**Kick-off: electric pipette controller with desk stand**

Cell-culture and chemistry labs fill and empty serological pipettes all day. Rubber bulbs tire the hand and meter badly. We need a cordless, hand-held electric pipette controller, with a stand that keeps it off the bench between uses. Plan for 20,000 a year.

**What it must do**
- Take serological pipettes of 0.1 to 100 mL, whose upper ends measure 4.8 to 8.0 mm, without changing parts. Hold a full 100 mL pipette steady.
- Fill a 25 mL pipette in under 5 s. The user sets and reads the top speed, and meters below it by finger, down to single drops.
- Empty by gravity or by blowing out, with the same hand.
- Hold a filled pipette for 30 s without losing a drop.
- Need no more than 8 N of finger force on any control.
- Work a twelve-hour shift on one charge, pumping a third of the time. It charges from the labs' 5 V micro-USB leads.

**Limits**
- Hand unit: 250 g at most.
- Parked in its stand: 190 mm long, 65 mm wide, 190 mm high at most. It must not fall over when tilted 10 degrees.
- It survives 70 N on any finger control, and 70 N upward on the nose when someone leans on it.

**Environment**
- An overfilled pipette must not wet the pump. Whatever it wets comes off without tools, and is either thrown away or autoclaved at 121 °C for 20 minutes.
- Everything else is wiped with 70% ethanol. Spills must not collect in the stand.

**Who makes it**
We mould plastics and assemble at the bench. We have no two-shot moulding. One fitter builds each unit, so the inside should be laid in from one side.

---

**What the brief comes down to**

- Flow: 25 mL in 5 s is 5 mL/s of air.
- Energy: I allow 1.5 W while pumping. Twelve hours at one third is 1.5 × 12 / 3 = 6 Wh.
- Single drops: a drop is about 0.05 mL, so something finer than the pump must meter.
- Holding: with everything released, the air above the liquid must be sealed.
- Abuse: 70 N on a control must reach the housing without passing through the valve's fine parts.

**Where the weight and the hand go**

| Choice | Taken | Alternative | Why it loses |
|---|---|---|---|
| Shape | Pistol: cell in the barrel, pump in the grip | Straight handle above the pipette | Cone, cell and pump end to end stand 51 + 53 + 40 = 144 mm above the pipette's mouth; the pistol stands 79 mm |
| Metering | Finger-driven sliding valves | Motor speed alone | One pump turn sweeps 0.09 mL, nearly two drops, and a stopped pump cannot drain by gravity |
| Valve | Grooved stem through O-rings | Pinched hose | A 2.5 mm bore goes from open to shut in 2.5 mm, a quarter of the finger's travel |
| Pump | Diaphragm | Peristaltic | 5,000 mm³/s through a 4.9 mm² bore means rolling over a metre of hose each second |
| Blow-out | Second stage of the lower trigger | Third trigger and valve | At the same pitch, its 52.5 mm deep valve runs into the motor |
| Energy | One 3.7 V, 2 Ah lithium cell, 7.4 Wh | Three AAA cells, 3.6 V, 0.8 Ah | 2.9 Wh |

The grip is about 45 by 30 mm in section and raked 15 degrees. Two 15 mm triggers stand 20.5 mm apart for neighbouring fingers. The upper one fills, the lower one empties.

**Making 5 mL/s**

An eccentric with 0.7 mm throw drives a rod and a silicone diaphragm. The diaphragm works between a 6 mm foot and a 12 mm bore, so its mean diameter is 9 mm: 64 mm² × 1.4 mm = 0.09 mL a turn. At 6,000 rpm that sweeps 9 mL/s. The pump may lose four tenths of it and still fill on time. A silicone sheet with two flaps makes both valves.

**Metering with a finger**

Each trigger pushes a 2.5 mm stainless stem through two fixed O-rings. Their seats are 4.55 mm, which leaves 1.025 mm for a 1.2 mm cord, a squeeze of 15%. Air passes a ring freely over the stem's 1.6 mm waist, and sparingly along a tapered V groove. At rest the rear rings shut the nose off, and the front ones vent the pump.

- Upper trigger: the vent shuts at 1.2 mm, and suction grows from 1.7 mm to the end at 10 mm.
- Lower trigger: gravity drain starts at 0.8 mm. At 5 mm a washer meets the valve block, and a caged spring adds 1.4 N, so the finger feels where draining ends. Beyond that the pump blows, and a second groove closes the vent by 9.4 mm.

The upper return spring gives 4.2 N at rest and 6.2 N at full stroke. The lower one, of 0.6 mm wire in place of 0.7 mm, gives 2.1 N and 3.1 N, since the finger also has to press the caged spring there. At full stroke the trigger's two ears land on the block, so an abusive push bypasses the stem.

**Sealing the pipette, and catching an overfill**

One silicone adapter with a tapered bore takes every end from 4.8 to 8.0 mm. Six ribs near its mouth hold thick necks a second time. Above it sits a bought water-repellent disc filter, then a gasket. The filter's 28.5 mm housing sets the cone's 37 mm collar. The cone has a three-turn thread and seats on a flange. That stop limits the squeeze of adapter and gasket to 0.9 mm together, however hard it is tightened.

**A stand under an overhanging nose**

Parked grip-down, the nose hangs 87 mm above the bench, untouched. The unit's weight then acts ahead of the grip's foot. A cup holds the grip's front, a rib leans over its heel, and two steel plates of 51 g each ballast the base. Spills run along a gutter and out at the rear.

**Pieces and how they are made**

At 20,000 a year moulds pay for nearly everything.

| Pieces | Material | Process | What it asks |
|---|---|---|---|
| Shells, cover, keys | ABS | Injection moulding | 2 mm shell walls, 1.3 mm ribs, openings on the seam |
| Stand body, rim, cup | ABS | Injection moulding | Separate rim for the second colour, since there is no two-shot moulding |
| Cone, nose mount, triggers | PP | Injection moulding | Unscrewing core for the cone |
| Valve block, cap, glands, eccentric, pump head | Acetal | Injection moulding | No parting line in an O-ring's seat |
| Pump bracket, chamber plate | ABS | Injection moulding | Hard stops that set the rubber's squeeze |
| Pump rod | PA6 | Injection moulding | Slide for the screw's hole |
| Adapter, gasket, diaphragm, valve sheet | Silicone | Compression moulding | Flash kept off sealing faces |
| Valve stems | Stainless 303 | Turned, grooves milled | No burr may meet a ring |
| Springs | Stainless 304 | Coiled | Closed ends |
| Ballast plates | Steel DC01, zinc plated | Blanked | 3.3 mm holes in 3 mm sheet |
| Window; pads | PC film; foam | Die cut | Rounded corners |
| Control board | FR4 | Etched, reflowed | All parts on top |

Bought: motor, MR85 bearing, cell pack, filter, display, microswitches, tactile switches, USB socket, O-rings, hose, screws and washers.

**Building it from one side**

1. Fit rings, glands, stems and springs to the valve block, with the thinner-wired return spring below, press on the triggers, and weld the cap.
2. Build the pump. Join pump, valve and nose mount with hoses.
3. Lay that group into the right shell, then the switches, socket and wired board.
4. Close with the left shell and four screws.
5. Drop in the cell and snap on the cover.
6. Fit gasket, filter, adapter and cone.
7. Build the stand and park the unit.

**Check against the brief**

- Pipettes of 4.8 to 8.0 mm: the taper, from 9.3 down to 4.3 mm, covers both ends. Grip on a full 100 mL pipette: to be tested.
- 25 mL in 5 s: 9 mL/s swept; delivery to be tested.
- Speed set and read: two keys and a display are there; their circuit isn't in the model yet and must be designed, then tested. Single drops: to be tested.
- Gravity and blow-out with one hand: one trigger does both; flow to be tested.
- No drop in 30 s: to be tested.
- Finger force of 8 N: filling about 7 N, draining about 3 N, blowing out about 6.3 N and the keys about 3 N, to be tested. Blow-out sets the lower trigger's springs. With the upper trigger's return spring and a caged spring twice as stiff, it would take about 12 N, 4 N too much. As they are, the two push 3.1 + 2.5 = 5.6 N at full stroke, and friction adds about 0.7 N. The price is a step of only 1.4 N at 5 mm, so its feel, the trigger's sure return and the force itself are to be tested.
- Twelve hours: not shown for the cell's whole life. New, its 7.4 Wh covers the pump's 6 Wh and leaves 1.4 Wh for the electronics, whose draw is to be worked out. Aged to 80% it holds 5.9 Wh, too little: it takes a larger cell, a thriftier pump or a new cell before then.
- Charging from 5 V micro-USB leads: the socket takes them; the charging circuit is still to be drawn and tested.
- Hand unit: met, 208 g against 250 g.
- Parked size: met, 170 × 55 × 166 mm against 190 × 65 × 190 mm.
- Tilt of 10 degrees: I estimate 16; to be tested.
- 70 N on a trigger: about 6 MPa on its ears. 70 N on the nose: 0.9 MPa on the 76 mm² flange seat. Both whole load paths to be tested. The speed keys press on their switches with no stop of their own: they must get one that carries the 70 N past the switch, then be tested.
- Overfill stopped by the filter: to be tested. Wetted pieces off without tools: met, as the cone unscrews by hand and adapter, filter and gasket pull off. Autoclaving: to be tested.
- Ethanol wiping: to be tested, above all round the ABS screw posts.
- Spills leave the stand: the drain is there; to be tested.
- Inside laid in from one side: met but for the cell, which drops in through its hatch.

Two more points stay open. The socket is in the grip's foot, so the unit charges only out of its stand; the buyer must say whether that will do. And a stem displaces air before its groove opens: 4.9 mm² × 1.7 mm = 8 µL on the upper valve, 8% of a 0.1 mL pipette. A thinner stem would cut it; what error the buyer allows is to be asked.

design.py (build123d, millimetres) builds the pieces and their assembly, and ends with product, the parts list, where each made piece names the folder of its shop programs. Part 1 of 2:

FILE: design.py
"""Cordless pipette controller for serological pipettes of 0.1 to 100 mL, in its desk stand."""

import math
from functools import cache

from build123d import *


UP = (Align.CENTER, Align.CENTER, Align.MIN)
DOWN = (Align.CENTER, Align.CENTER, Align.MAX)
DRAFT = 0.6
SLOPE = math.tan(math.radians(DRAFT))

# Housing. The nose's axis is x = 0 and the seam between the shells is y = 0.
WALL = 2
LIP, RIB = 1.2, 1.3
RAKE = 15
BASE_Z, BASE_R = 22.5, 3
BELLY_Z = 139
# Sections from nose to heel: inner edge x, z; outer edge x, z; half width; depth of the widest line; fullness before and behind it
HOUSING = [(0, BELLY_Z, 0, 172, 19, 4, 6, 2.05),
           (14, BELLY_Z, 14, 172, 19, 4.5, 6, 2.05),
           (28, 138.5, 31, 171.5, 18.9, 5, 5.5, 2.1),
           (39, 137, 49, 171, 18.6, 6, 5, 2.3),
           (47, 134.5, 68, 170, 18.3, 7, 5, 2.7),
           (52, 131.5, 85, 165, 18, 9, 4.5, 3.2),
           (56, 127.5, 100, 154.5, 17.7, 11, 4.2, 3.8),
           (59, 123.5, 112, 142, 17.3, 14, 4, 4.6),
           (61, 120.5, 120, 130, 17, 17, 3.8, 5.5),
           (62.5, 118, 118.5, 123, 16.7, 19, 3.6, 5.2),
           (63.5, 115.5, 112.5, 119, 16.3, 20, 3.5, 4),
           (64.5, 112, 109, 113.5, 15.8, 21, 3.4, 2.9),
           (66, 106, 109, 106, 15.4, 22, 3.3, 2.5),
           (68.2, 97, 112.2, 97, 15.2, 23, 3.2, 2.4),
           (72, 83, 116.8, 83, 15.1, 24, 3, 2.4),
           (76, 68.5, 120.9, 68.5, 15.1, 24, 2.9, 2.4),
           (80.4, 52.5, 125.2, 52.5, 15, 24, 2.8, 2.4),
           (84.8, 36.5, 129.3, 36.5, 14.8, 24, 2.7, 2.4),
           (89.4, 20, 133.5, 20, 14.5, 24, 2.6, 2.4)]
GRIP = [(row[1], *row) for row in HOUSING[:-8:-1]]  # the grip's level sections, by height
RIDGES, RIDGE_Z, RIDGE_PITCH, RIDGE_H = 6, 77.5, 9, 0.6
# The deck that the cover lies on: x, z; the cover's height there, and half the width of its top
DECK = [(-20, 161, 4.6, 9.3), (0, 161, 4.6, 9.3), (22, 161, 4.6, 9.3), (44, 161, 4.6, 9.4), (64, 161.2, 4.4, 9.8), (74, 160.3, 4.2, 10.4),
        (82, 157.2, 3.7, 11), (91, 151.2, 2.9, 11.8), (98.5, 145, 2.1, 12.5), (106, 137.7, 1.7, 13), (112.5, 130.2, 1.6, 13),
        (118, 122.7, 1.6, 13), (122, 116.5, 1.6, 13)]
COVER_HALF, COVER_END, COVER_WALL = 14.3, 117.6, 1.5
COVER_EDGE = 0.9  # a land in place of a feather edge
HATCH_HALF, HATCH_END = 12, 115  # the opening under the cover
LEGS, LEG_L = (10, 44, 76.5), 8.6  # snap legs: x, depth of the catch
LEG_W, LEG_T, BARB, BARB_RAMP = 6, 0.9, 0.6, 0.4
TAB_X, TAB_Z, TAB_W, SPIGOT_H = 113.3, 124.2, 2, 1.8  # the cover's tabs and spigot, at both ends of the hatch
NOTCH_X, NOTCH_L, NOTCH_H = -2, 9, 0.9  # for a nail, under the cover's far edge
SCREWS = [(-6, 153), (63, 134.5), (106.5, 119.5), (123.5, 31)]  # x, z, driven from the far side
SCREW_D, SCREW_L, SCREW_SEAT, WELL_D, PILOT_DEPTHS = 2.2, 9.5, 2, 4.6, (13, 13.5, 10.5, 10)
SOCKET_X, SOCKET_H, VENT_PITCH, VENT_D = 109.5, 5.6, 21, 4  # micro-USB B socket between two holes, which serve as vents

# Nose
CONE_TOP, CONE_L, COLLAR_L, COLLAR_D = 137.6, 51, 15.6, 37
TUBE_D, TIP_D, MOUTH_D = 22.6, 21, 12
FLUTES, FLUTE_L, FLUTE_DEPTH = 16, 11, 0.55
THREAD_D, THREAD_PITCH, THREAD_TURNS = 31.5, 2.5, 3
THREAD_L = THREAD_PITCH * THREAD_TURNS
FLANGE_D, FLANGE_T = 33, BELLY_Z - CONE_TOP  # the cone seats on it
MOUNT_THREAD = {"male": True, "d": THREAD_D, "pitch": THREAD_PITCH, "from": [0, 0, CONE_TOP - THREAD_L - BELLY_Z], "to": [0, 0, -FLANGE_T]}
CONE_THREAD = {"male": False, "d": THREAD_D, "pitch": THREAD_PITCH, "from": [0, 0, 0], "to": [0, 0, -THREAD_L - 1]}
NECK_D, TONGUE_W, TONGUE_L = 16.6, 3.2, 25  # the mount's neck, and the tongue that keeps it from turning
ELBOW_Z, MOUNT_TOP = 145.4, 142.7
FILTER_Z, FILTER_D, FILTER_T, SPIGOT_L, HUB_D = 124.4, 28.5, 4.6, 8, 6.5
ADAPTER_Z = CONE_TOP - CONE_L + WALL - 0.4  # squeezed by the cone
PIPETTE_TAPER = (9.3, 4.3, 22)  # nose for serological pipettes: mouth, throat, length
GUIDE_L, GUIDE_D = 4.5, 7.7  # that taper runs on outward, and tapered ribs in it steady the 8 mm necks of heavy pipettes
GUIDE_RIBS, GUIDE_RIB_W, GUIDE_RIB_L = 6, 1.5, 10  # they end before the band where such a neck seals
GASKET_D, GASKET_TOP, GASKET_SQUEEZE, GASKET_BRIM_D = 13, 141.2, 0.5, 19
HOSE_BORE, HOSE_D, NIPPLE_D, NIPPLE_L, AIRWAY = 2.5, 4.5, 3, 5.5, 1.4

# Triggers and valves. Lengths count from the middle of a trigger's face.
TRIGGER_X, TRIGGER_Z, STAGGER, TRIGGER_PITCH = 52, 110.5, 5, 20.5
TRIGGERS = [(TRIGGER_X, TRIGGER_Z), (TRIGGER_X + STAGGER, TRIGGER_Z - TRIGGER_PITCH)]
TRIGGER_D, TRIGGER_L, FINGER_R = 15, 19.5, 22
STROKE = 10  # until the upper trigger is nearly flush with the grip
SECOND_STOP = 5  # the lower trigger drains by gravity up to here, and blows out beyond
RAMP_L, EAR_W, EAR_Y, EAR_T, BOSS_END = 2.2, 4, 9.3, 2, 11.5
SEAT = TRIGGER_L + EAR_T + STROKE
SNOUT, PORT, CHAMBER, BLOCK_END = 23.5, 37.5, 46.8, 52.5  # along the valve block
BORE, BARREL_D, CHAMBER_D, CAP_D, CAP_T = 3.2, 8.2, 6.4, 8.2, 1.4
NOSE_PORT, NIPPLE_ROOT = 48.3, 5
VALVE_PEGS, WEB_T = [(33.2, 8.8), (49.5, -28.3)], 3  # from the upper trigger's face
VENT_RING, RING_CORD, RING_SEAT_D, RING_SEAT_W = 29.6, 1.2, 4.55, 1.4  # O-rings 2.5 x 1.2 stand in the block, squeezed 15%
NOSE_RING = VENT_RING + STROKE
GLAND_D, GLAND_L, GLAND_FLOOR, GLAND_PRESS = 5.8, 3, 1.2, 0.1
GLAND_SEATS = (VENT_RING - RING_SEAT_W / 2, NOSE_RING + RING_SEAT_W / 2)
STEM_D, TANG_D, WAIST_D, STEM_HEAD_D, STEM_CONE = 2.5, 2, 1.6, 3.3, 1.2
STEM_START, STEM_SHOULDER, STEM_HEAD = 6, SNOUT - SECOND_STOP, GLAND_SEATS[1] + GLAND_FLOOR
STEM_END = STEM_HEAD + 0.6
# A stem: where its waist starts and ends; its tapered V grooves, each from its tip to the waist, with its depth there
V_ANGLE = 60
VALVE_STEM = (VENT_RING - 0.3, VENT_RING + 0.3), [(NOSE_RING - 1.5, 0.44)]  # vent shut at 1.2 of the stroke, suction from 1.7 on
DRAIN_STEM = (VENT_RING - 5.3, NOSE_RING - 5.4), [(NOSE_RING - 0.6, 0.55), (VENT_RING - 9.4, 0.75)]  # drain from 0.8 on; vent throttled from 6 to 9.4
STOP_WASHER = (2.2, 7, 0.8)  # bore, outside, thickness
# Springs: outside, wire, active coils, free and fitted length
RETURN_SPRING = (10.2, 0.7, 12, 50, SEAT - WALL)  # 4.2 to 6.2 N
DRAIN_SPRING = (10.2, 0.6, 12.5, 50, SEAT - WALL)  # 2.1 to 3.1 N, as the finger presses the stop spring too
STOP_SPRING = (6.6, 0.45, 7, 22, STEM_SHOULDER - STOP_WASHER[2] - WALL)  # 1.4 to 2.5 N
SWITCH_DROP, SWITCH_PEGS, SWITCH_PINS = 19.15, 6.5, 5.08
SWITCHES = [Plane((TRIGGER_X + 25.3, 0, TRIGGER_Z + SWITCH_DROP), (-1, 0, 0), (0, -1, 0)).location,
            Plane((TRIGGER_X + STAGGER + 29.1, 0, TRIGGER_Z - TRIGGER_PITCH - SWITCH_DROP), (-1, 0, 0), (0, 1, 0)).location]
LEVER_HINGE = (-5.4, 5.3, 0)

# Diaphragm pump, 0.09 mL a turn. Its origin is the motor's front face, and the plates are stacked forward from the bracket
PUMP = Pos(112.2, 0, 45.7) * Rot(0, -RAKE, 0)
MOTOR_D, MOTOR_FLATS, MOTOR_L, MOTOR_TABS, SHAFT_D, SHAFT_FLAT = 20.1, 15.1, 25, 6.6, 2, 0.4
THROW, CRANK_Z, ROD_L = 0.7, -5.5, 13
CRANK_D, BEARING_D, BEARING_W, BEARING_PRESS = 5, 8, 2.5, 0.08  # ball bearing MR85
STACK = Plane((-ROD_L, 0, CRANK_Z), (0, 1, 0), (-1, 0, 0)).location * Rot(0, 0, 180)  # y points up, z forward
PLATE_W, PUMP_SCREW_PITCH, PUMP_HOLE, PUMP_BORE = 18, 14, 1.9, 12
BRACKET_WALL, BRACKET_FLOOR, ROD_HOLE, PUMP_PILOT_D, PUMP_PILOT_L, CRUSH = 4.3, 1.5, 7.8, 1.36, 4.6, 0.1
DIAPHRAGM_D, DIAPHRAGM_T, HUB_T, BEAD_T, BEAD_SQUEEZE, FOOT_D = 16, 0.5, 0.8, 1.6, 0.35, 6
CHAMBER_T, SHEET_T, SHEET_SQUEEZE, HEAD_T = 4.4, 0.6, 0.12, 3
HEAD_Z = CHAMBER_T + SHEET_T - SHEET_SQUEEZE
FLAP_X, FLAP_Y, PORT_D, PIPE_Z, COLLAR_STOP_D = 3.1, 2.8, 1.5, 2.4, 3.4
FLAPS = [Pos(side * FLAP_X, FLAP_Y) * Rot(0, 0, -side * 135) for side in (1, -1)]  # inlet, outlet
DOWEL, DOWEL_D = Pos(0, -5.5), 1.6  # the sheet and the head fit only one way round
PAD_SIZE, PAD_T, PAD_X, PAD_Z = (8, 9, 1), 4, -3, 3.7

# Controls and battery. The panel's x runs down the rear slope
PANEL = Pos(104, 0, 139.8) * Rot(0, 47, 0)
WINDOW_X, WINDOW_L, WINDOW_W, WINDOW_R, WINDOW_T, WINDOW_Z = -3, 15, 23, 1.5, 0.3, 1.2
KEY_X, KEY_PITCH, KEY_SIZE, KEY_H, KEY_Z, KEY_TRAVEL = 11.7, 11, (4.4, 8.4), 4, -1.65, 0.25
WINDOW_LEDGE, KEY_PLAY = 2, 0.2
STRAP_L, STRAP_W, STRAP_T, KEY_BAR_W = 3.8, 1.6, 1.1, 1.4  # the keys' hinges, and the bar that they hang on
BOARD_FROM, BOARD_TO, BOARD_W, BOARD_T, BOARD_CHAMFER = -22, 16, 26, 1.6, 2.5
BOARD_TOP = KEY_Z - 5
LCD_Z, LCD_PINS, LCD_PITCH, LCD_ROW = BOARD_TOP + 2.7, 10, 2, WINDOW_X - 8.3
WIRE_Y, WIRE_PITCH, WIRES = 10, 2, ["aspirate", "aspirate ground", "dispense", "dispense ground", "charger ground", "charger", "motor minus", "motor plus"]
WIRE_HOLES = {name: (-8 + k * WIRE_PITCH, WIRE_Y) for k, name in enumerate(WIRES)}
BOARD_HOLE, PLUG_X, PLUG_Y = 0.9, BOARD_FROM + 4, -6.2
CELL_X, CELL_Z, CELL_D, CELL_L = 17, 154, 18.8, 53
CELL = Pos(CELL_X, 0, CELL_Z) * Rot(0, 90, 0)
CELL_PAD_SIZE, CELL_PAD_T = (30, 8, 1), 1

# Stand. Outlines: front x, rear x, half width, depth of the widest line, fullness before and behind it
STAND, STAND_TAPER = (64.5, 151, 27.5, 55, 2.9, 3.3), math.tan(math.radians(5))
STAND_SEAM = [(58, 10), (68, 17.8), (82, 27.5), (95, 35.8), (107, 41.7), (118, 43.6), (133, 43.7), (154, 42.7)]
RIM_TOP = [(58, 23.3), (70, 28.5), (79, 32.6), (91, 39.6), (104, 46.7), (116, 49.5), (133, 49.2), (154, 47.3)]
RIM_OPENING, RIM_TAPER, RIM_WALL = (76, 140, 18.3, 38, 2.6, 2.6), math.tan(math.radians(19)), 1.8
JAW_TOP = [(97.6, 25.4), (103.5, 30), (111, 34.2), (120, 37.4), (131, 38.9), (154, 39.4)]  # ceiling of the side opening
JAW_TIP, JAW_R, SHELF_Z, SHELF_FALL = 96.5, 1, BASE_Z - WALL, 2.2
RIM_PEGS, PEG_D, PEG_L = [(81, 13.2, 30, 9.5), (139.5, 10.5, 45.6, 4.5)], 2.8, 3  # x, y, top of the boss, depth of its hole
CUP_REAR, CUP_WIDEST, CUP_HALF, CUP_WALL = 134.7, 110, 17.1, 1.7
CUP_EDGE = [(76, 35), (84, 37), (90, 39.7), (93.5, 42.7), (98.5, 51)]
HEEL_X, HEEL_RIB_LEAN, HEEL_RIB_TOP, HEEL_RIB_W = 132.6, 9, 38, 2  # the rib over the grip's heel; x at the cup's floor
GUTTER_X, GUTTER_W, GUTTER_FLOOR, DRAIN_X = 94, 10, 1.2, 128.5
SEAT_PLANE = Plane((JAW_TIP + 2, 0, SHELF_Z), (1, 0, -SLOPE), (SLOPE, 0, 1))  # under the cup; it sheds spills toward the rear
WEIGHT_X, WEIGHT_TOP, WEIGHT_SIZE, WEIGHT_T, WEIGHTS = 113, 12.5, (62, 38, 14), 3, 2  # they balance the overhanging nose
CUP_BOSS_D, CUP_BOSS_PITCH, CUP_SCREW_D, CUP_SCREW_L, WEIGHT_HOLE = 5.8, 22, 2.9, 13, 3.3
CUP_BOSSES = [(WEIGHT_X + s * CUP_BOSS_PITCH / 2, 0, WEIGHT_TOP) for s in (-1, 1)]


def look_up(table, x):
    """The row at x in a table, between its neighbours."""
    a, b = next((pair for pair in zip(table, table[1:]) if x <= pair[1][0]), table[-2:])
    return [p + (q - p) * (x - a[0]) / (b[0] - a[0]) for p, q in zip(a[1:], b[1:])]


def curve(poles):
    return Edge.make_bspline(poles, [0] * 3 + list(range(len(poles) - 2)) + [len(poles) - 3] * 3, 3)


def flank(length, half, crest, full_a, full_b, past=0.0, lean=0.0):
    """Poles of half an oval: fullness 2 is an ellipse, 6 nearly square."""
    def quarter(depth, full):
        rise = [(depth * (1 - math.cos(t) ** (2 / full)), half * math.sin(t) ** (2 / full)) for t in map(math.radians, (8, 25, 45, 65, 82))]
        return [(u + lean * v * (1 - u / depth), v) for u, v in [(0, -past), (0, 0.4 * rise[0][1]), *rise]]
    return [*quarter(crest, full_a), (crest, half), *[(length - u, v) for u, v in quarter(length - crest, full_b)[::-1]]]


def section(ax, az, bx, bz, *shape):
    """A section of the far half of the housing. It runs on past the seam, with draft."""
    start, way = Vector(ax, 0, az), Vector(bx - ax, 0, bz - az)
    poles = [start + way.normalized() * u + Vector(0, v, 0) for u, v in flank(way.length, *shape, past=2, lean=2 * SLOPE)]
    return Wire([curve(poles), Edge.make_line(poles[-1], poles[0])])


def oval(outline, z=lambda x: 0, inset=lambda x: 0):
    """A closed outline of the stand, at a height and drawn in by an inset that may change along it."""
    side = [Vector(outline[0] + u, v) for u, v in flank(outline[1] - outline[0], *outline[2:])]
    ring = side + [Vector(p.X, -p.Y) for p in side[-2:0:-1]]
    inward = [(ring[(k + 1) % len(ring)] - ring[k - 1]).normalized().rotate(Axis.Z, -90) for k in range(len(ring))]
    poles = [p + n * inset(p.X) + Vector(0, 0, z(p.X)) for p, n in zip(ring, inward)]
    return Wire([curve(poles + poles[:1])])


def tub(outline, *levels):
    """A solid through one outline at several heights, each with its inset."""
    return Solid.make_loft([oval(outline, lambda x: z, lambda x: inset) for z, inset in levels], ruled=True)


def sunk(table, depth):
    """The spline through a table's x, z, moved down square to itself."""
    line = Edge.make_spline([(row[0], 0, row[1]) for row in table])
    return Edge.make_spline([line @ (k / 30) - (line % (k / 30)).cross(Vector(0, 1, 0)) * depth for k in range(31)])


def above(table, depth=0, lean=(0, 0)):
    """All that lies above that spline. With a lean it rises or, if negative, falls toward +y, as draft."""
    line, way = sunk(table, depth), Vector(lean[0], 1, lean[1])
    a, b = line @ 0, line @ 1
    corners = [b, (160, 0, b.Z), (160, 0, 190), (a.X, 0, 190), a]
    face = Face(Wire([line, *[Edge.make_line(p, q) for p, q in zip(corners, corners[1:])]]))
    return Solid.extrude(face.translate(Vector(0, HATCH_HALF + 1, 0) - way * 45), way * 65)


def over_deck(depth=0):
    return above(DECK, depth, (-SLOPE / 2, -SLOPE))


def on_deck(x):
    """A place on the deck: x along it, z square to it."""
    line = sunk(DECK, 0)
    t = min((k / 400 for k in range(401)), key=lambda t: abs((line @ t).X - x))
    return Plane(line @ t, line % t, (line % t).cross(Vector(0, 1, 0))).location


def turned(*points, rounds=()):
    """A solid about z from corners (r, z); rounds are (corner's number, radius)."""
    with BuildPart() as part:
        with BuildSketch(Plane.XZ) as profile:
            Polygon(*points, align=None)
            for k, radius in rounds:
                fillet(profile.vertices().sort_by_distance((*points[k], 0))[0], radius)
        revolve(axis=Axis.Z)
    return part.part


def rib(x0, x1, z0, z1, tip, slope=SLOPE):
    """That rectangle at y = tip, widening toward the far wall."""
    grow = slope * (22 - tip)
    return Solid.make_wedge(x1 - x0, 22 - tip, z1 - z0, -grow, -grow, x1 - x0 + grow, z1 - z0 + grow).translate((x0, tip, z0))


def post(x, z, d, tip, end=22, slope=SLOPE):
    """A round post of diameter d at y = tip, widening toward y = end."""
    return Solid.make_cone(d / 2, d / 2 + slope * abs(end - tip), abs(end - tip), Plane((x, tip, z), z_dir=(0, end - tip, 0)))


def nipple(root):
    """A barbed hose nipple along z, on a stalk that starts at the origin."""
    r, tip = NIPPLE_D / 2, root + NIPPLE_L
    return turned((0, 0), (r, 0), (r, tip - 2.2), (r + 0.12, tip - 2.2), (r - 0.15, tip), (0, tip))


@cache
def form(inset, past):
    """The far half of the housing, that much inside its skin, from y = -past on."""
    padded = [[2 * a - b for a, b in zip(*HOUSING[:2])], *HOUSING, [2 * a - b for a, b in zip(*HOUSING[:-3:-1])]]
    rows = [HOUSING[0]]
    for k, row in enumerate(HOUSING[1:]):
        rows += [[(9 * (b + c) - a - d) / 16 for a, b, c, d in zip(*padded[k:k + 4])], row]
    sections = []
    for k, (ax, az, bx, bz, half, crest, *full) in enumerate(rows):
        before, after = rows[max(k - 1, 0)], rows[min(k + 1, len(rows) - 1)]
        a, b = (Vector(after[i] - before[i], (after[i + 1] - before[i + 1]) * bool(k)).normalized() * inset for i in (0, 2))
        sections.append(section(ax - a.Y, az + a.X, bx + b.Y, bz - b.X, half - inset, crest - inset, *full))
    nose = Solid.revolve(Face(sections[0]).split(Plane.XZ, Keep.BOTTOM), 130, Axis.Z)
    with BuildPart() as half:
        add([Solid.make_loft(sections), nose])
        split(bisect_by=Plane.XZ.offset(past), keep=Keep.BOTTOM)
        split(bisect_by=Plane((0, 0, BASE_Z + inset), z_dir=(0, -SLOPE, 1)))
        fillet(half.faces().sort_by(Axis.Z)[0].edges().sort_by(SortBy.LENGTH)[-1], BASE_R - inset)
        add(over_deck(inset), mode=Mode.SUBTRACT)
    return half.part


def ridge(z):
    """One step of the grip's back: it stands out at z and fades downward and toward the sides."""
    def level(z, proud):
        ax, _, bx, _, half, crest, before, behind = look_up(GRIP, z)
        return section(ax + 1, z, bx + proud, z, half - 0.12, crest - 1, before, behind + 0.3 * max(proud, 0))
    return Solid.make_loft([level(z + 0.9, -0.5), level(z, RIDGE_H), level(z - RIDGE_PITCH + 1.2, -0.35)], ruled=True)


@cache
def skin():
    with BuildPart() as half:
        add([ridge(RIDGE_Z - k * RIDGE_PITCH) for k in range(RIDGES)])
        split(bisect_by=Plane.XZ, keep=Keep.BOTTOM)
        add(form(0, 0))
    return half.part


def openings(more=0.0):
    """All that is cut through the seam of both shells."""
    with BuildPart() as tools:
        with Locations(*[Pos(x + 6, 0, z) * Rot(0, 90, 0) for x, z in TRIGGERS]):
            Cylinder(TRIGGER_D / 2 + 0.25 + more, TRIGGER_L - 4, align=UP)
        with Locations((0, 0, BELLY_Z + 1)):
            Cylinder(NECK_D / 2 + 0.1 + more, 4)
            Box(TONGUE_W + 0.2 + 2 * more, TONGUE_L + 0.4 + 2 * more, 4)
        with Locations((SOCKET_X, 0, BASE_Z + 0.6)):
            Box(2.9 + 2 * more, 7.9 + 2 * more, 3.2)
            with GridLocations(VENT_PITCH, 0, 2, 1):
                Cylinder(VENT_D / 2 + more, 3.2)
    with BuildPart() as hatch:
        with BuildSketch(Plane.XY.offset(120)):
            SlotCenterPoint((70, 0), (0, 0), 2 * (HATCH_HALF + more))
        extrude(amount=50)
        split(bisect_by=Plane(on_deck(HATCH_END) * Pos(more, 0, 0) * Rot(0, -90, 0)))
        add(over_deck(WALL + 0.3), mode=Mode.INTERSECT)
    return [*tools.solids(), hatch.part]


def switch_pegs():
    return [(at * Pos(side * SWITCH_PEGS / 2, 0, 0)).position for at in SWITCHES for side in (-1, 1)]


def upright_rib(x, z0, z1, tip):
    return rib(x, x + RIB, z0, z1, tip)


def level_rib(x0, x1, z, tip):
    return rib(x0, x1, z, z + RIB, tip)


@cache
def room():
    """The space in a shell, between the ribs and posts that both shells have."""
    posts = [post(TRIGGER_X + x, TRIGGER_Z + z, 4.8, WEB_T / 2 + 0.05, slope=0.05) for x, z in VALVE_PEGS] + [post(p.X, p.Z, 2.8, 2.9) for p in switch_pegs()]
    ear_guides = [rib(x + TRIGGER_L - 0.3 - RIB, x + SEAT + 1, z - 2.3 - RIB, z + 2.3 + RIB, 7.9) - rib(x + TRIGGER_L - 0.3, x + SEAT + 3, z - 2.3, z + 2.3, 7, -SLOPE)
                  for x, z in TRIGGERS]
    nose_gussets = [upright_rib(11, BELLY_Z + 1, BELLY_Z + 3.6, 0.2),  # the others reach over the nose mount and wedge it down on the belly
                    *[upright_rib(x, BELLY_Z + 1, BELLY_Z + 8, 9.2) + upright_rib(x, MOUNT_TOP + 0.05, BELLY_Z + 8, 5) for x in (-5.5 - RIB, 5.5)]]
    cell_ends = [upright_rib(x, CELL_Z - 7, CELL_Z, 5) for x in (CELL_X - 0.4 - RIB, CELL_X + CELL_L + 0.4)]
    cradles = [upright_rib(x, CELL_Z - 7.9, CELL_Z - 0.5, 7) - CELL * make_battery() for x in (CELL_X + 9, CELL_X + CELL_L - 12)]
    socket_clamp = [rib(SOCKET_X - 2.7 - RIB, SOCKET_X + 2.7 + RIB, BASE_Z, BASE_Z + 3.3 + RIB, 4.3) - rib(SOCKET_X - 2.7, SOCKET_X + 2.7, BASE_Z - 1, BASE_Z + 3.3, 4, -SLOPE)]
    catches = [r for x in LEGS for at in [Pos(0, 0, -LEG_L) * on_deck(x)]
               for r in (at * level_rib(-2, 2, 0, HATCH_HALF), upright_rib(x - RIB / 2, at.position.Z + 0.6, at.position.Z + LEG_L - 1, HATCH_HALF + 0.02))]
    edge, under, over = BOARD_W / 2 - 1.5, BOARD_TOP - BOARD_T - RIB, BOARD_TOP + 0.25
    board_slot = [level_rib(BOARD_FROM - 1, BOARD_TO, under, edge), level_rib(BOARD_FROM - 1, BOARD_FROM + 8, over, edge),
                  level_rib(BOARD_TO - 5, BOARD_TO - 2, over, edge), upright_rib(BOARD_FROM - 0.2 - RIB, under + 0.2, over + RIB - 0.2, edge + 0.2),
                  rib(BOARD_TO + 0.2, BOARD_TO + 5, BOARD_TOP - RIB, BOARD_TOP, edge - 2.5),
                  *[upright_rib(x, under + 0.2, over + RIB - 0.2, BOARD_W / 2 + 0.2) for x in (BOARD_FROM + 6, BOARD_TO - 4.5)]]
    pump_nest = [level_rib(-18, -10, CRANK_Z - PLATE_W / 2 - 0.2 - RIB, 5), level_rib(-3, 4, MOTOR_L + 0.2, 4.5),
                 upright_rib(-ROD_L - HEAD_Z - HEAD_T - 0.2 - RIB, CRANK_Z - 3, CRANK_Z + 3, 6), upright_rib(9.4, 0, 8, 7.3), upright_rib(-7.2 - RIB, 14, 21, 7.3),
                 *[upright_rib(PAD_X + dx - RIB / 2, PAD_Z - 4, PAD_Z + 4, PLATE_W / 2 + 0.68 * PAD_T) for dx in (-2, 2)],
                 level_rib(-2.5, 2.5, CRANK_Z - 3.8 - RIB, 1.5)]  # the last keeps the eccentric on its shaft
    ribs = [*posts, *ear_guides, *nose_gussets, *cell_ends, *cradles, *socket_clamp, *catches, *[PANEL * r for r in board_slot], *[PUMP * r for r in pump_nest]]
    with BuildPart() as space:
        add(form(WALL, LIP + 0.4))
        add(ribs, mode=Mode.SUBTRACT)
    return space.part


def valve_sockets():
    return [post(TRIGGER_X + x, TRIGGER_Z + z, 2.6, 0, depth, -SLOPE) for (x, z), depth in zip(VALVE_PEGS, (14, 12.5))]


def make_right_shell():
    """The far shell: it has the lip, the screws' wells, the switches' pegs and the nail notch."""
    space = room() - [post(x, z, WELL_D + 2.4, 0) for x, z in SCREWS]
    with BuildPart() as shell:
        add([skin(), form(WALL / 2 + 0.06, LIP)])
        add(space, mode=Mode.SUBTRACT)
        add(openings() + valve_sockets() + [post(x, z, WELL_D, SCREW_SEAT) for x, z in SCREWS], mode=Mode.SUBTRACT)
        add([post(x, z, SCREW_D + 0.2, -2, SCREW_SEAT + 1) for x, z in SCREWS], mode=Mode.SUBTRACT)
        with Locations((SOCKET_X, -1, BASE_Z + 0.6)):  # the lip stops short of the vents, which it would undercut
            with GridLocations(VENT_PITCH, 0, 2, 1):
                Box(VENT_D + 0.1, 2, 3.2, mode=Mode.SUBTRACT)
        add([post(p.X, p.Z, 1.85, -2, 3) for p in switch_pegs()])
        add(rib(NOTCH_X, NOTCH_X + NOTCH_L, DECK[0][1] - NOTCH_H, DECK[0][1] + 2, HATCH_HALF + 1), mode=Mode.SUBTRACT)
    return shell.part


def make_left_shell():
    """The near shell: it has the rebate and the screws' bosses."""
    space = room() - [post(x, z, 2 * SCREW_D, 0) for x, z in SCREWS]
    rebate = form(WALL / 2 - 0.05, LIP).split(Plane.XZ.offset(-LIP - 0.2)) - [post(x, z, 2 * SCREW_D - 0.1, 0) for x, z in SCREWS]
    pilots = [post(x, z, 0.85 * SCREW_D, -1, depth, -SLOPE) for (x, z), depth in zip(SCREWS, PILOT_DEPTHS)]
    with BuildPart() as shell:
        add(skin())
        add(space, mode=Mode.SUBTRACT)
        add(rebate, mode=Mode.SUBTRACT)
        add(openings() + valve_sockets() + pilots, mode=Mode.SUBTRACT)
        mirror(about=Plane.XZ, mode=Mode.REPLACE)
    return shell.part


def cover_section(x):
    """Flat on top, with a cove down each side."""
    _, high, top = look_up(DECK, x)
    side = [(COVER_HALF, -1.5), (COVER_HALF, COVER_EDGE), (0.35 * COVER_HALF + 0.65 * top, 0.55 + 0.3 * high), (top, high)]
    p = [Vector(0, y, z) for y, z in side] + [Vector(0, -y, z) for y, z in side[::-1]]
    edges = [Edge.make_line(*p[:2]), Edge.make_bezier(*p[1:4]), Edge.make_line(*p[3:5]), Edge.make_bezier(*p[4:7]), Edge.make_line(*p[6:]), Edge.make_line(p[7], p[0])]
    return (on_deck(x) if x else Pos(0, 0, DECK[0][1])) * Wire(edges)


def panel_cuts():
    """Window and key holes of the cover."""
    with BuildPart() as cuts:
        with BuildSketch(Plane.XY.offset(WINDOW_Z)):
            with Locations((WINDOW_X, 0)):
                RectangleRounded(WINDOW_L + 0.2, WINDOW_W + 0.2, WINDOW_R + 0.1)
        extrude(amount=1, taper=-48)  # bevelled, so that its uphill wall leaves the mould
        with BuildSketch(Plane.XY.offset(-3)):
            with Locations((WINDOW_X, 0)):
                RectangleRounded(WINDOW_L - 2 * WINDOW_LEDGE, WINDOW_W - 2 * WINDOW_LEDGE, 1)
            with Locations((KEY_X, -KEY_PITCH / 2), (KEY_X, KEY_PITCH / 2)):
                RectangleRounded(KEY_SIZE[0] + 2 * KEY_PLAY, KEY_SIZE[1] + 2 * KEY_PLAY, 1.4)
        extrude(amount=8)
    return PANEL * cuts.part


def under_deck():
    """What lies under the deck of both shells. Beyond the legs it rises a little, as draft for the slides that form their barbs."""
    box = Solid.make_box(170, 30, 80).translate((-19.5, 0, 100))
    half = box - (over_deck() & above(DECK, -0.06, (SLOPE, SLOPE)))
    return half + half.mirror(Plane.XZ)


def make_top_cover():
    sections = [cover_section(x) for x in (*range(0, 70, 11), *(row[0] for row in DECK[5:-1]))]
    nose = Solid.revolve(Face(sections[0]).split(Plane.XZ, Keep.BOTTOM), 180, Axis.Z)
    ceiling = above([(at.position.X, at.position.Z) for x, _, high, _ in DECK[:-4] for at in [on_deck(x) * Pos(0, 0, high - COVER_WALL)]])
    with BuildPart() as hollow:
        with BuildSketch(Plane.XY.offset(150)):
            SlotCenterPoint((40, 0), (0, 0), 16)
        extrude(amount=20)
        add(ceiling, mode=Mode.SUBTRACT)
    legs = [leg for x in LEGS for leg in (snap_leg(x), snap_leg(x).mirror(Plane.XZ))]
    r, deck = HATCH_HALF - 0.1, DECK[0][1]
    spigot = turned((r - RIB, deck + 0.5), (r, deck + 0.5), (r, deck - 1), (r - 0.3, deck - SPIGOT_H), (r - RIB, deck - SPIGOT_H)).split(Plane.YZ.offset(-1), Keep.BOTTOM)
    tools = [under_deck(), hollow.part, panel_cuts()]
    with BuildPart() as cover:
        add([Solid.make_loft(sections), nose])
        with BuildSketch(Plane.XY.offset(110)):
            with Locations((COVER_END - 70, 0)):
                RectangleRounded(140, 2 * COVER_HALF + 1, 5)
        extrude(amount=60, mode=Mode.INTERSECT)
        for tool in tools:
            add(tool, mode=Mode.SUBTRACT)
        add([*legs, spigot, cover_tab(), cover_tab().mirror(Plane.XZ)])
    return cover.part


def snap_leg(x):
    """It hangs plumb. The barb's back is a ramp: it draws the cover down, and lets go when the cover is prised off for the battery."""
    y, crest, at = HATCH_HALF - 0.05, -LEG_L - BARB_RAMP, on_deck(x)
    along = Plane(at).x_dir
    with BuildPart() as leg:
        with BuildSketch(Plane(at.position - along * LEG_W / 2, (0, 1, 0), (1, 0, 0))):
            Polygon((y, 0.6), (y - LEG_T - 0.6, 0.6), (y - LEG_T - 0.6, 0), (y - LEG_T - 0.15, -0.6), (y - LEG_T, crest - 1.2), (y - 0.1, crest - 1.2),
                    (HATCH_HALF + BARB, crest), (y, -LEG_L), align=None)
        extrude(amount=LEG_W, dir=along)
    return leg.part


def cover_tab():
    """It drops in ahead of the hatch's end, and so keeps the cover's sloping tail from lifting or sliding back."""
    front, top = TAB_X - TAB_W, on_deck(TAB_X).position.Z + 0.8
    with BuildPart() as tab:
        with BuildSketch(Plane.XZ.offset(0.1 - HATCH_HALF)):
            Polygon((front + 0.1, TAB_Z), (TAB_X - 0.4, TAB_Z), (TAB_X, TAB_Z + 0.9), (TAB_X, top), (front, top + 1.3 * TAB_W), align=None)
        extrude(amount=RIB, dir=(0, -1, 0))
    return tab.part


def make_window():
    with BuildPart() as window:
        with BuildSketch():
            RectangleRounded(WINDOW_L, WINDOW_W, WINDOW_R)
        extrude(amount=WINDOW_T)
    return window.part


def make_speed_key():
    """Both keys in one moulding: each hangs by a strap on a bar that is cemented under the cover."""
    length, width = KEY_SIZE
    root = -length / 2 - STRAP_L
    with BuildPart() as key:
        with BuildSketch():
            with Locations((0.3, 0)):
                RectangleRounded(length + 0.8, width + 1.2, 1.3)
            with Locations((root, 0)):
                Rectangle(STRAP_L + 1, STRAP_W, align=(Align.MIN, Align.CENTER))
        extrude(amount=STRAP_T)
        with BuildSketch(Plane.XY.offset(STRAP_T)):
            RectangleRounded(*KEY_SIZE, 1.2)
        extrude(amount=KEY_H - STRAP_T, taper=1)
        fillet(key.edges().group_by(Axis.Z)[-1], 0.4)
        with BuildSketch():  # cored out on both sides of the rib that presses the switch
            with GridLocations(0, 3.5, 1, 2):
                Rectangle(2.2, 2.4)
        extrude(amount=KEY_H - 1.1, taper=1, mode=Mode.SUBTRACT)
    with BuildPart() as keys:
        with Locations((root, 0, 0)):
            Box(KEY_BAR_W, KEY_PITCH + width - 2, 0.05 - KEY_Z, align=(Align.MAX, Align.CENTER, Align.MIN))
        with GridLocations(0, KEY_PITCH, 1, 2):
            add(key.part)
    return keys.part


def make_nose_cone():
    """z = 0 is its upper edge."""
    r, shoulder = COLLAR_D / 2 - FLUTE_DEPTH, WALL - COLLAR_L
    body = turned((THREAD_D / 2, 0), (r, 0), (r - 0.35, -COLLAR_L), (TUBE_D / 2, -COLLAR_L - 0.3), (TIP_D / 2, -CONE_L), (MOUTH_D / 2, -CONE_L),
                  (MOUTH_D / 2, WALL - CONE_L), (TIP_D / 2 - WALL, WALL - CONE_L), (TUBE_D / 2 - WALL, shoulder), (FILTER_D / 2 + 0.6, shoulder),
                  (FILTER_D / 2 + 0.7, -THREAD_L - 2), (THREAD_D / 2, -THREAD_L - 1), rounds=[(2, 1.2), (3, 4), (4, 2), (5, 0.5), (8, 4)])
    band = turned((r - 1, 0), (COLLAR_D / 2, 0), (COLLAR_D / 2 - 0.25, 0.4 - FLUTE_L), (r - 1, -FLUTE_L - 0.3))
    pitch = 2 * r * math.sin(math.pi / FLUTES)
    with BuildPart() as flute:
        with BuildSketch(Plane.YZ.offset(r - 3)):
            Polygon((0.7 - pitch / 2, -1.5), (0.45 - pitch / 2, -FLUTE_L - 1), (pitch / 2 - 0.45, -FLUTE_L - 1), (pitch / 2 - 0.7, -1.5), align=None)
            fillet(vertices().group_by(Axis.Y)[-1], 2.3)
        extrude(amount=5)
    with BuildPart() as cone:
        add(band)
        with PolarLocations(0, FLUTES):
            add(flute.part, mode=Mode.SUBTRACT)
        add(body)
    return cone.part


def make_nose_mount():
    """The cone's thread and the air elbow. z = 0 lies against the barrel's belly."""
    end, roof, elbow, r = CONE_TOP - THREAD_L - BELLY_Z, GASKET_TOP - BELLY_Z, ELBOW_Z - BELLY_Z, GASKET_D / 2
    body = turned((THREAD_D / 2 - 2.6, end), (THREAD_D / 2, end), (THREAD_D / 2, -FLANGE_T), (FLANGE_D / 2, -FLANGE_T), (FLANGE_D / 2, -0.3), (NECK_D / 2, 0),
                  (NECK_D / 2, WALL + 0.2), (10.3, WALL + 0.3), (10.3, MOUNT_TOP - BELLY_Z), (2.2, MOUNT_TOP - BELLY_Z + 0.3), (2.2, elbow + 2.2), (0, elbow + 2.2),
                  (0, elbow + 0.8), (AIRWAY / 2 + 0.1, elbow + 0.8), (AIRWAY / 2 + 0.2, roof),
                  (r - 0.25, roof), (r - 0.1, end + 1), (r + 1.6, end + 1), (r + 1.75, -WALL), (THREAD_D / 2 - 2.75, -WALL), rounds=[(10, 1)])
    with BuildPart() as mount:
        with BuildSketch(Plane.XZ):
            with Locations((0, WALL / 2 - 0.2)):
                Rectangle(TONGUE_W, WALL + 0.6)
        extrude(amount=TONGUE_L / 2, both=True, taper=DRAFT)
        Cylinder(NECK_D / 2 - 0.5, 3 * WALL, mode=Mode.SUBTRACT)
        add(body)
        with Locations(Pos(1.2, 0, elbow) * Rot(0, 90, 0)):
            add(nipple(1))
        with Locations(Pos(0, 0, elbow) * Rot(0, 90, 0)):
            Cylinder(AIRWAY / 2, 10, align=UP, mode=Mode.SUBTRACT)
    return mount.part


def make_gasket():
    """Stretched over the filter's hub, and longer than its room. It is pulled out by its brim."""
    top, r = GASKET_TOP + GASKET_SQUEEZE - FILTER_Z - FILTER_T, GASKET_D / 2
    return turned((HUB_D / 2 + 0.3, 0), (GASKET_BRIM_D / 2, 0), (GASKET_BRIM_D / 2, 1.2), (r, 1.2), (r, top - 0.6), (r - 0.6, top), (1.3, top), (1.3, SPIGOT_L + 0.3),
                  (HUB_D / 2 - 0.25, SPIGOT_L + 0.3), (HUB_D / 2 - 0.2, 0.8))


def make_filter():
    """A 25 mm disc filter: male Luer slip below, female Luer above. Without its membrane"""
    r = FILTER_D / 2
    return turned((1.1, -SPIGOT_L), (1.98, -SPIGOT_L), (2.22, 0), (r, 0), (r, FILTER_T), (HUB_D / 2, FILTER_T), (HUB_D / 2, FILTER_T + SPIGOT_L), (2.15, FILTER_T + SPIGOT_L),
                  (1.9, FILTER_T - 1.5), (12.5, FILTER_T - 1.8), (12.5, 1.8), (1.2, 1.5))


def make_adapter():
    """A pipette's rim seals in the taper, and the ribs hold its neck a second time, at the mouth."""
    mouth, throat, length = PIPETTE_TAPER
    top, r = FILTER_Z - ADAPTER_Z, TIP_D / 2 - WALL - 0.1
    entry = (mouth + (mouth - throat) * GUIDE_L / length) / 2
    with BuildPart() as guide:
        with BuildSketch(Plane.XZ):
            Polygon((entry + 0.1, 0.1), (GUIDE_D / 2, 1.6), (GUIDE_D / 2 - 0.25, GUIDE_RIB_L - 2), (mouth / 2 - 0.5, GUIDE_RIB_L), (entry + 0.1, GUIDE_RIB_L), align=None)
        extrude(amount=GUIDE_RIB_W / 2, both=True)
    with BuildPart() as adapter:
        add(turned((entry, 0), (r, 0), (r - 1, top), (2.3, top), (1.85, top - 0.8), (1.8, top - SPIGOT_L - 0.5), (throat / 2, GUIDE_L + length)))
        with PolarLocations(0, GUIDE_RIBS):
            add(guide.part)
    return adapter.part


def between_ear_flanks(top):
    with BuildPart() as slab:
        with BuildSketch(Plane.XY.offset(TRIGGER_L - RAMP_L - 1)):
            Rectangle(EAR_W + 0.1, 2 * EAR_Y + 8)
        extrude(amount=top - TRIGGER_L + RAMP_L + 1, taper=DRAFT)
    return slab.part


def make_trigger():
    """Along z. The cone at its inner end lifts a switch's roller; the two ears keep it upright and end its stroke."""
    r = TRIGGER_D / 2
    body = turned((0, -2), (r - 0.17, -2), (r, TRIGGER_L - RAMP_L), (r - 1.3, TRIGGER_L), (r - 1.8, TRIGGER_L), (r - 2, WALL), (2.5, WALL), (2.35, BOSS_END),
                  (TANG_D / 2 - 0.04, BOSS_END), (TANG_D / 2 - 0.04, STEM_START), (0.6, STEM_START), (0.55, WALL), (0, WALL))
    ears = turned((r - 1.5, TRIGGER_L - RAMP_L), (r, TRIGGER_L - RAMP_L), (r + 0.05, TRIGGER_L), (EAR_Y, TRIGGER_L), (EAR_Y, TRIGGER_L + EAR_T), (r - 1.4, TRIGGER_L + EAR_T))
    with BuildPart() as trigger:
        add(body)
        with Locations(Pos(0, 0, -FINGER_R) * Rot(90, 0, 0)):
            Cylinder(FINGER_R, TRIGGER_D + 2, mode=Mode.SUBTRACT)
        fillet(trigger.faces().sort_by(Axis.Z)[0].edges(), 0.7)
        with BuildSketch(Plane.XY.offset(-2)):
            RegularPolygon(3.6, 3, rotation=180)
        extrude(amount=2.3, mode=Mode.SUBTRACT)  # the moulded arrow
        add(ears & between_ear_flanks(TRIGGER_L + 3))
    return trigger.part


def stem_profile(waist):
    """Corners (r, z) from the trigger's end. The tang is knurled, to bite in the trigger; the head keeps the stem in the block."""
    r, (start, end) = STEM_D / 2, waist
    return [(TANG_D / 2 - 0.15, STEM_START), (TANG_D / 2, STEM_START + 0.4), (TANG_D / 2, STEM_SHOULDER), (r, STEM_SHOULDER), (r, start - STEM_CONE),
            (WAIST_D / 2, start), (WAIST_D / 2, end), (r, end + STEM_CONE), (r, STEM_HEAD), (STEM_HEAD_D / 2, STEM_HEAD), (STEM_HEAD_D / 2, STEM_END)]


def groove_floor(waist, tip, depth):
    """Points (r, z) along the bottom of a V groove: its tip, its deepest place, and where it runs out in the waist."""
    z, way = (waist[1], -1) if tip > waist[1] else (waist[0], 1)
    return [(STEM_D / 2, tip), (STEM_D / 2 - depth, z), (WAIST_D / 2 + 0.05, z + way * 3 * depth ** 2)]


def make_stem(waist, grooves):
    """Air passes an O-ring freely over the waist, and sparingly along a groove. The lands are greased."""
    half = math.tan(math.radians(V_ANGLE / 2))
    with BuildPart() as stem:
        add(turned((0, STEM_START), *stem_profile(waist), (0, STEM_END)))
        for groove in grooves:
            vees = [Wire.make_polygon([(r, 0, z), (r + 1, half, z), (r + 1, -half, z)]) for r, z in groove_floor(waist, *groove)]
            add(Solid.make_loft(vees, ruled=True), mode=Mode.SUBTRACT)
    return stem.part


def make_valve_stem():
    return make_stem(*VALVE_STEM)


def make_drain_stem():
    return make_stem(*DRAIN_STEM)


def make_gland():
    """z = 0 lies against an O-ring. The square hole guides the stem, and its corners let the air by."""
    r = (GLAND_D + GLAND_PRESS) / 2
    with BuildPart() as gland:
        add(turned((0, 0), (r - 0.2, 0), (r, 0.4), (r, GLAND_L), (2, GLAND_L), (1.95, GLAND_FLOOR), (0, GLAND_FLOOR)))
        Box(STEM_D + 0.08, STEM_D + 0.08, GLAND_L, align=UP, mode=Mode.SUBTRACT)
    return gland.part


def tube(bore, d, length):
    return turned((bore / 2, 0), (d / 2, 0), (d / 2, length), (bore / 2, length))


def coil(d, wire, _coils, _free, fitted):
    return tube(d - 2 * wire, d, fitted)


def make_return_spring():
    return coil(*RETURN_SPRING)


def make_drain_spring():
    """The lower trigger's return spring."""
    return coil(*DRAIN_SPRING)


def make_stop_spring():
    """Caged on the drain stem: its washer meets the block at the second stop."""
    return coil(*STOP_SPRING)


BARRELS = [Pos(x - TRIGGER_X, 0, z - TRIGGER_Z) * Rot(0, 90, 0) for x, z in TRIGGERS]
NIPPLES = [Pos(PORT, 0, 0), Pos(NOSE_PORT, 0, 0), Pos(PORT + STAGGER, 0, -TRIGGER_PITCH) * Rot(180, 0, 0)]  # suction, nose, pressure


def slanted(x):
    """The plane through both barrels at that length."""
    return Plane((x + STAGGER / 2, 0, -TRIGGER_PITCH / 2), (-STAGGER, 0, TRIGGER_PITCH), (TRIGGER_PITCH, 0, STAGGER))


def across_barrels(d, start, end):
    """A slot round both barrels, with slanted ends."""
    with BuildPart() as slot:
        with BuildSketch(Plane.YZ.offset(30)):
            with Locations((0, -TRIGGER_PITCH / 2)):
                SlotCenterToCenter(TRIGGER_PITCH, d, 90)
        extrude(amount=40)
        split(bisect_by=slanted(start))
        split(bisect_by=slanted(end), keep=Keep.BOTTOM)
    return slot.part


def valve_hollows():
    """The chamber, its cap's rebate and the bores. A bore has a seat for a gland and an O-ring at each end, and its port between them."""
    (front, rear), gland, seat = GLAND_SEATS, GLAND_D / 2, RING_SEAT_D / 2
    steps = [(gland, -GLAND_L), (gland, 0), (seat + 0.1, 0), (seat, 0.3), (seat, RING_SEAT_W), (BORE / 2 + 0.05, RING_SEAT_W)]
    bore = turned((0, SNOUT - 1), (gland + 0.15, SNOUT - 1), *[(r, front + z) for r, z in steps], (BORE / 2, (front + rear) / 2),
                  *[(r, rear - z) for r, z in steps[::-1]], (gland + 0.15, CHAMBER + 1), (0, CHAMBER + 1))
    return [across_barrels(CHAMBER_D, CHAMBER, BLOCK_END + 1), across_barrels(CAP_D, BLOCK_END - 1, BLOCK_END + 1), *[at * bore for at in BARRELS]]

def make_valve_block():
    """Its origin is the upper trigger's face. The rear chamber leads to the nose."""
    barrel = turned((0, SNOUT), (BARREL_D / 2, SNOUT), (BARREL_D / 2, SEAT), (5.5, SEAT), (5.5, SEAT + 1.5), (BARREL_D / 2, SEAT + 1.5), (BARREL_D / 2, CHAMBER), (0, CHAMBER))
    housing = across_barrels(CHAMBER_D + 3.4, CHAMBER - 1.7, BLOCK_END)
    hollows = valve_hollows()
    with BuildPart() as block:
        with Locations(*BARRELS):
            add(barrel)
        add(housing)
        with BuildSketch(Plane.XZ):  # the lugs that the triggers' ears land on
            with Locations(*[(at.position.X + SEAT - 0.07, at.position.Z) for at in BARRELS]):
                Rectangle(1.8, EAR_W, align=(Align.MIN, Align.CENTER))
        extrude(amount=TRIGGER_D / 2, both=True, taper=DRAFT)
        with Locations(BARRELS[1] * Pos(0, 0, SNOUT)):  # the vent stays open under the stop washer
            Box(1.5, BARREL_D + 1, 1.6, mode=Mode.SUBTRACT)
        with BuildSketch(Plane.XZ):  # the web, with a lug for each pair of pegs
            Polygon((SEAT + 1.4, 0), (SEAT + 1.4 + STAGGER, -TRIGGER_PITCH), (CHAMBER + STAGGER, -TRIGGER_PITCH), (CHAMBER, 0), align=None)
            for x, z in VALVE_PEGS:
                with Locations((x, z - math.copysign(2, z))):
                    RectangleRounded(3.3, 8, 1.4)
        extrude(amount=WEB_T / 2, both=True)
        add([post(x, z, 2.5, 0, y, -SLOPE) for x, z in VALVE_PEGS for y in (-4.5, 4.5)])
        add([post(x, z, 2.5 - 9 * SLOPE, y, 1.3 * y, -0.4) for x, z in VALVE_PEGS for y in (-4.5, 4.5)])  # their lead-ins
        with Locations(*NIPPLES):
            add(nipple(NIPPLE_ROOT))
            Cylinder(AIRWAY / 2, NIPPLE_ROOT + NIPPLE_L, align=UP, mode=Mode.SUBTRACT)
        for hollow in hollows:
            add(hollow, mode=Mode.SUBTRACT)
    return block.part


def make_valve_cap():
    """Of natural acetal, which a laser shines through to weld it to the black block's ledge. Two dimples clear the stems' heads."""
    inside, floor = BLOCK_END - 1, STEM_END + STROKE + 0.4
    plate = across_barrels(CAP_D - 0.15, inside, inside + CAP_T)
    with BuildPart() as cap:
        with Locations(*[at * Pos(0, 0, floor + 1.1) for at in BARRELS]):
            Cylinder(STEM_HEAD_D / 2 + 1.5, 3, align=DOWN)
        split(bisect_by=slanted(inside + CAP_T / 2))
        add(plate)
        with Locations(*[at * Pos(0, 0, floor) for at in BARRELS]):
            Cylinder(STEM_HEAD_D / 2 + 0.4, 3, align=DOWN, mode=Mode.SUBTRACT)
    return cap.part


def pump_screws():
    return GridLocations(PUMP_SCREW_PITCH, PUMP_SCREW_PITCH, 2, 2)


def make_pump_bracket():
    """A sleeve for the motor, and the wall that the diaphragm lies on."""
    floor, half = -BRACKET_FLOOR, PLATE_W / 2
    with BuildPart() as bracket:
        with BuildSketch(Plane.XY.offset(floor)):
            Circle(MOTOR_D / 2 + 1.6)
            Rectangle(30, PLATE_W + 0.1, mode=Mode.INTERSECT)
        extrude(amount=10.5, taper=DRAFT)
        for end in (CRANK_Z - half, CRANK_Z + half):
            with BuildSketch(Plane.XY.offset(floor)):
                with Locations((-ROD_L, 0)):
                    Rectangle(2 * BRACKET_WALL, PLATE_W + 0.1)
            extrude(amount=end - floor, taper=DRAFT)
        split(bisect_by=Plane.YZ.offset(-ROD_L))
        with BuildSketch():
            Circle(MOTOR_D / 2 + 0.05)
            Rectangle(30, MOTOR_FLATS + 0.1, mode=Mode.INTERSECT)
        extrude(amount=10, taper=-DRAFT, mode=Mode.SUBTRACT)
        for across, turn in [(MOTOR_D, 0), (MOTOR_FLATS, 90)]:  # ribs that the motor's can crushes
            with PolarLocations(across / 2 + 0.5 - CRUSH, 2, turn):
                add(turned((0, 0), (0.5, 0), (0.5, 5), (0.1, 7), (0, 7)))
        Cylinder(3.1, 4, mode=Mode.SUBTRACT)
        with Locations(STACK):
            add(turned((0, -1.7), (PUMP_BORE / 2, -1.7), (PUMP_BORE / 2, 0), (PUMP_BORE / 2 + 1, 0), (0, 1), rounds=[(2, 0.4)]), mode=Mode.SUBTRACT)
            Cylinder(ROD_HOLE / 2, BRACKET_WALL + 1, align=DOWN, mode=Mode.SUBTRACT)
            with pump_screws():
                Cylinder(PUMP_PILOT_D / 2, PUMP_PILOT_L, align=DOWN, mode=Mode.SUBTRACT)
    return bracket.part


def flatted(d, length):
    """The motor shaft's D section, along z."""
    with BuildPart() as bar:
        Cylinder(d / 2, length, align=UP)
        split(bisect_by=Plane.YZ.offset(d / 2 - SHAFT_FLAT), keep=Keep.BOTTOM)
    return bar.part


def make_eccentric():
    """Its origin lies on the shaft, level with the rod. Its shoulder bears on the bearing's inner ring only."""
    r, shoulder = (CRANK_D + BEARING_PRESS) / 2, -BEARING_W / 2
    with BuildPart() as eccentric:
        with Locations((THROW, 0, 0)):
            add(turned((0, -2.9), (r + 1, -2.9), (r + 1, -1.7), (r + 0.35, -1.7), (r + 0.35, shoulder), (r, shoulder), (r, 1.4), (r - 0.15, 1.8), (0, 1.8)))
        add(flatted(SHAFT_D - 0.05, 8).translate((0, 0, -4)), mode=Mode.SUBTRACT)
    return eccentric.part


def make_pump_rod():
    """Its origin is the middle of its eye, which holds the bearing against a lip; the diaphragm's hub sits on the spigot at -x."""
    r, lip = (BEARING_D - BEARING_PRESS) / 2, BEARING_W / 2
    eye = turned((r + 0.1, -1.5), (r + 1.3, -1.5), (r + 1.3, lip + 0.8), (r - 0.35, lip + 0.8), (r - 0.35, lip), (r, lip), (r, -lip))
    shank = turned((0, r + 0.5), (1.4, r + 0.5), (1.4, ROD_L - 7), (1.9, ROD_L - 5), (1.9, ROD_L - 1.1), (FOOT_D / 2, ROD_L - 1.1), (FOOT_D / 2, ROD_L), (1.6, ROD_L),
                   (1.6, ROD_L + 0.65), (PUMP_PILOT_D / 2, ROD_L + 0.65), (PUMP_PILOT_D / 2, ROD_L - 5), (0, ROD_L - 5), rounds=[(6, 0.4)])
    with BuildPart() as rod:
        add(eye)
        with Locations(Rot(0, -90, 0)):
            add(shank)
    return rod.part


def make_diaphragm():
    """Moulded at mid-stroke, with a convolution that rolls between the rod's foot and the bracket's bore."""
    t, hub, rim = DIAPHRAGM_T, FOOT_D / 2 + 0.2, PUMP_BORE / 2 - 0.2
    mid = (hub + rim) / 2
    return turned((1.6, 0), (hub, 0), (mid, 1), (rim, 0), (DIAPHRAGM_D / 2, 0), (DIAPHRAGM_D / 2, BEAD_T), (rim + 0.8, BEAD_T), (rim + 0.6, t), (rim + t / 3, t),
                  (mid, 1 + 1.25 * t), (hub - t / 3, t), (hub - 0.5, t), (hub - 0.7, HUB_T), (1.6, HUB_T),
                  rounds=[(1, 0.3 + t), (2, 1.1), (3, 0.3 + t), (8, 0.3), (9, 1.1 + t), (10, 0.3)])


def flap(width):
    """The outline round a valve's flap, about its port."""
    with BuildSketch() as outline:
        Circle(width / 2)
        Rectangle(width, 2.7, align=(Align.CENTER, Align.MIN))
    return outline.sketch


def pump_plate(thickness, taper=0):
    with BuildPart() as plate:
        with BuildSketch():
            RectangleRounded(PLATE_W, PLATE_W, 1.5)
        extrude(amount=thickness, taper=taper)
        with pump_screws():
            Cylinder(PUMP_HOLE / 2, thickness, align=UP, mode=Mode.SUBTRACT)
    return plate.part


def make_chamber_plate():
    """The inlet flap opens into its pocket; the outlet flap seats on its top. The collars set the valve sheet's squeeze."""
    chamber = turned((0, 0), (DIAPHRAGM_D / 2 + 0.1, 0), (DIAPHRAGM_D / 2 + 0.1, BEAD_T - BEAD_SQUEEZE), (PUMP_BORE / 2, BEAD_T - BEAD_SQUEEZE),
                     (PUMP_BORE / 2 - 1, 2.1), (2.2, 2.1), (1.9, 3), (1.3, 3.5), (0, 3.5))
    with BuildPart() as plate:
        add(pump_plate(CHAMBER_T, DRAFT))
        with pump_screws():
            Cylinder(COLLAR_STOP_D / 2, HEAD_Z, align=UP)
            Cone(PUMP_HOLE / 2, PUMP_HOLE / 2 + SLOPE * HEAD_Z, HEAD_Z, align=UP, mode=Mode.SUBTRACT)
        with Locations(DOWEL):
            Cylinder(DOWEL_D / 2, HEAD_Z + 1.2, align=UP)
        add(chamber, mode=Mode.SUBTRACT)
        with BuildSketch(Plane.XY.offset(CHAMBER_T)):
            with Locations(FLAPS[0]):
                add(flap(4))
        extrude(amount=-0.8, mode=Mode.SUBTRACT)
        with Locations(*FLAPS):
            Cylinder(AIRWAY / 2, CHAMBER_T, align=UP, mode=Mode.SUBTRACT)
    return plate.part
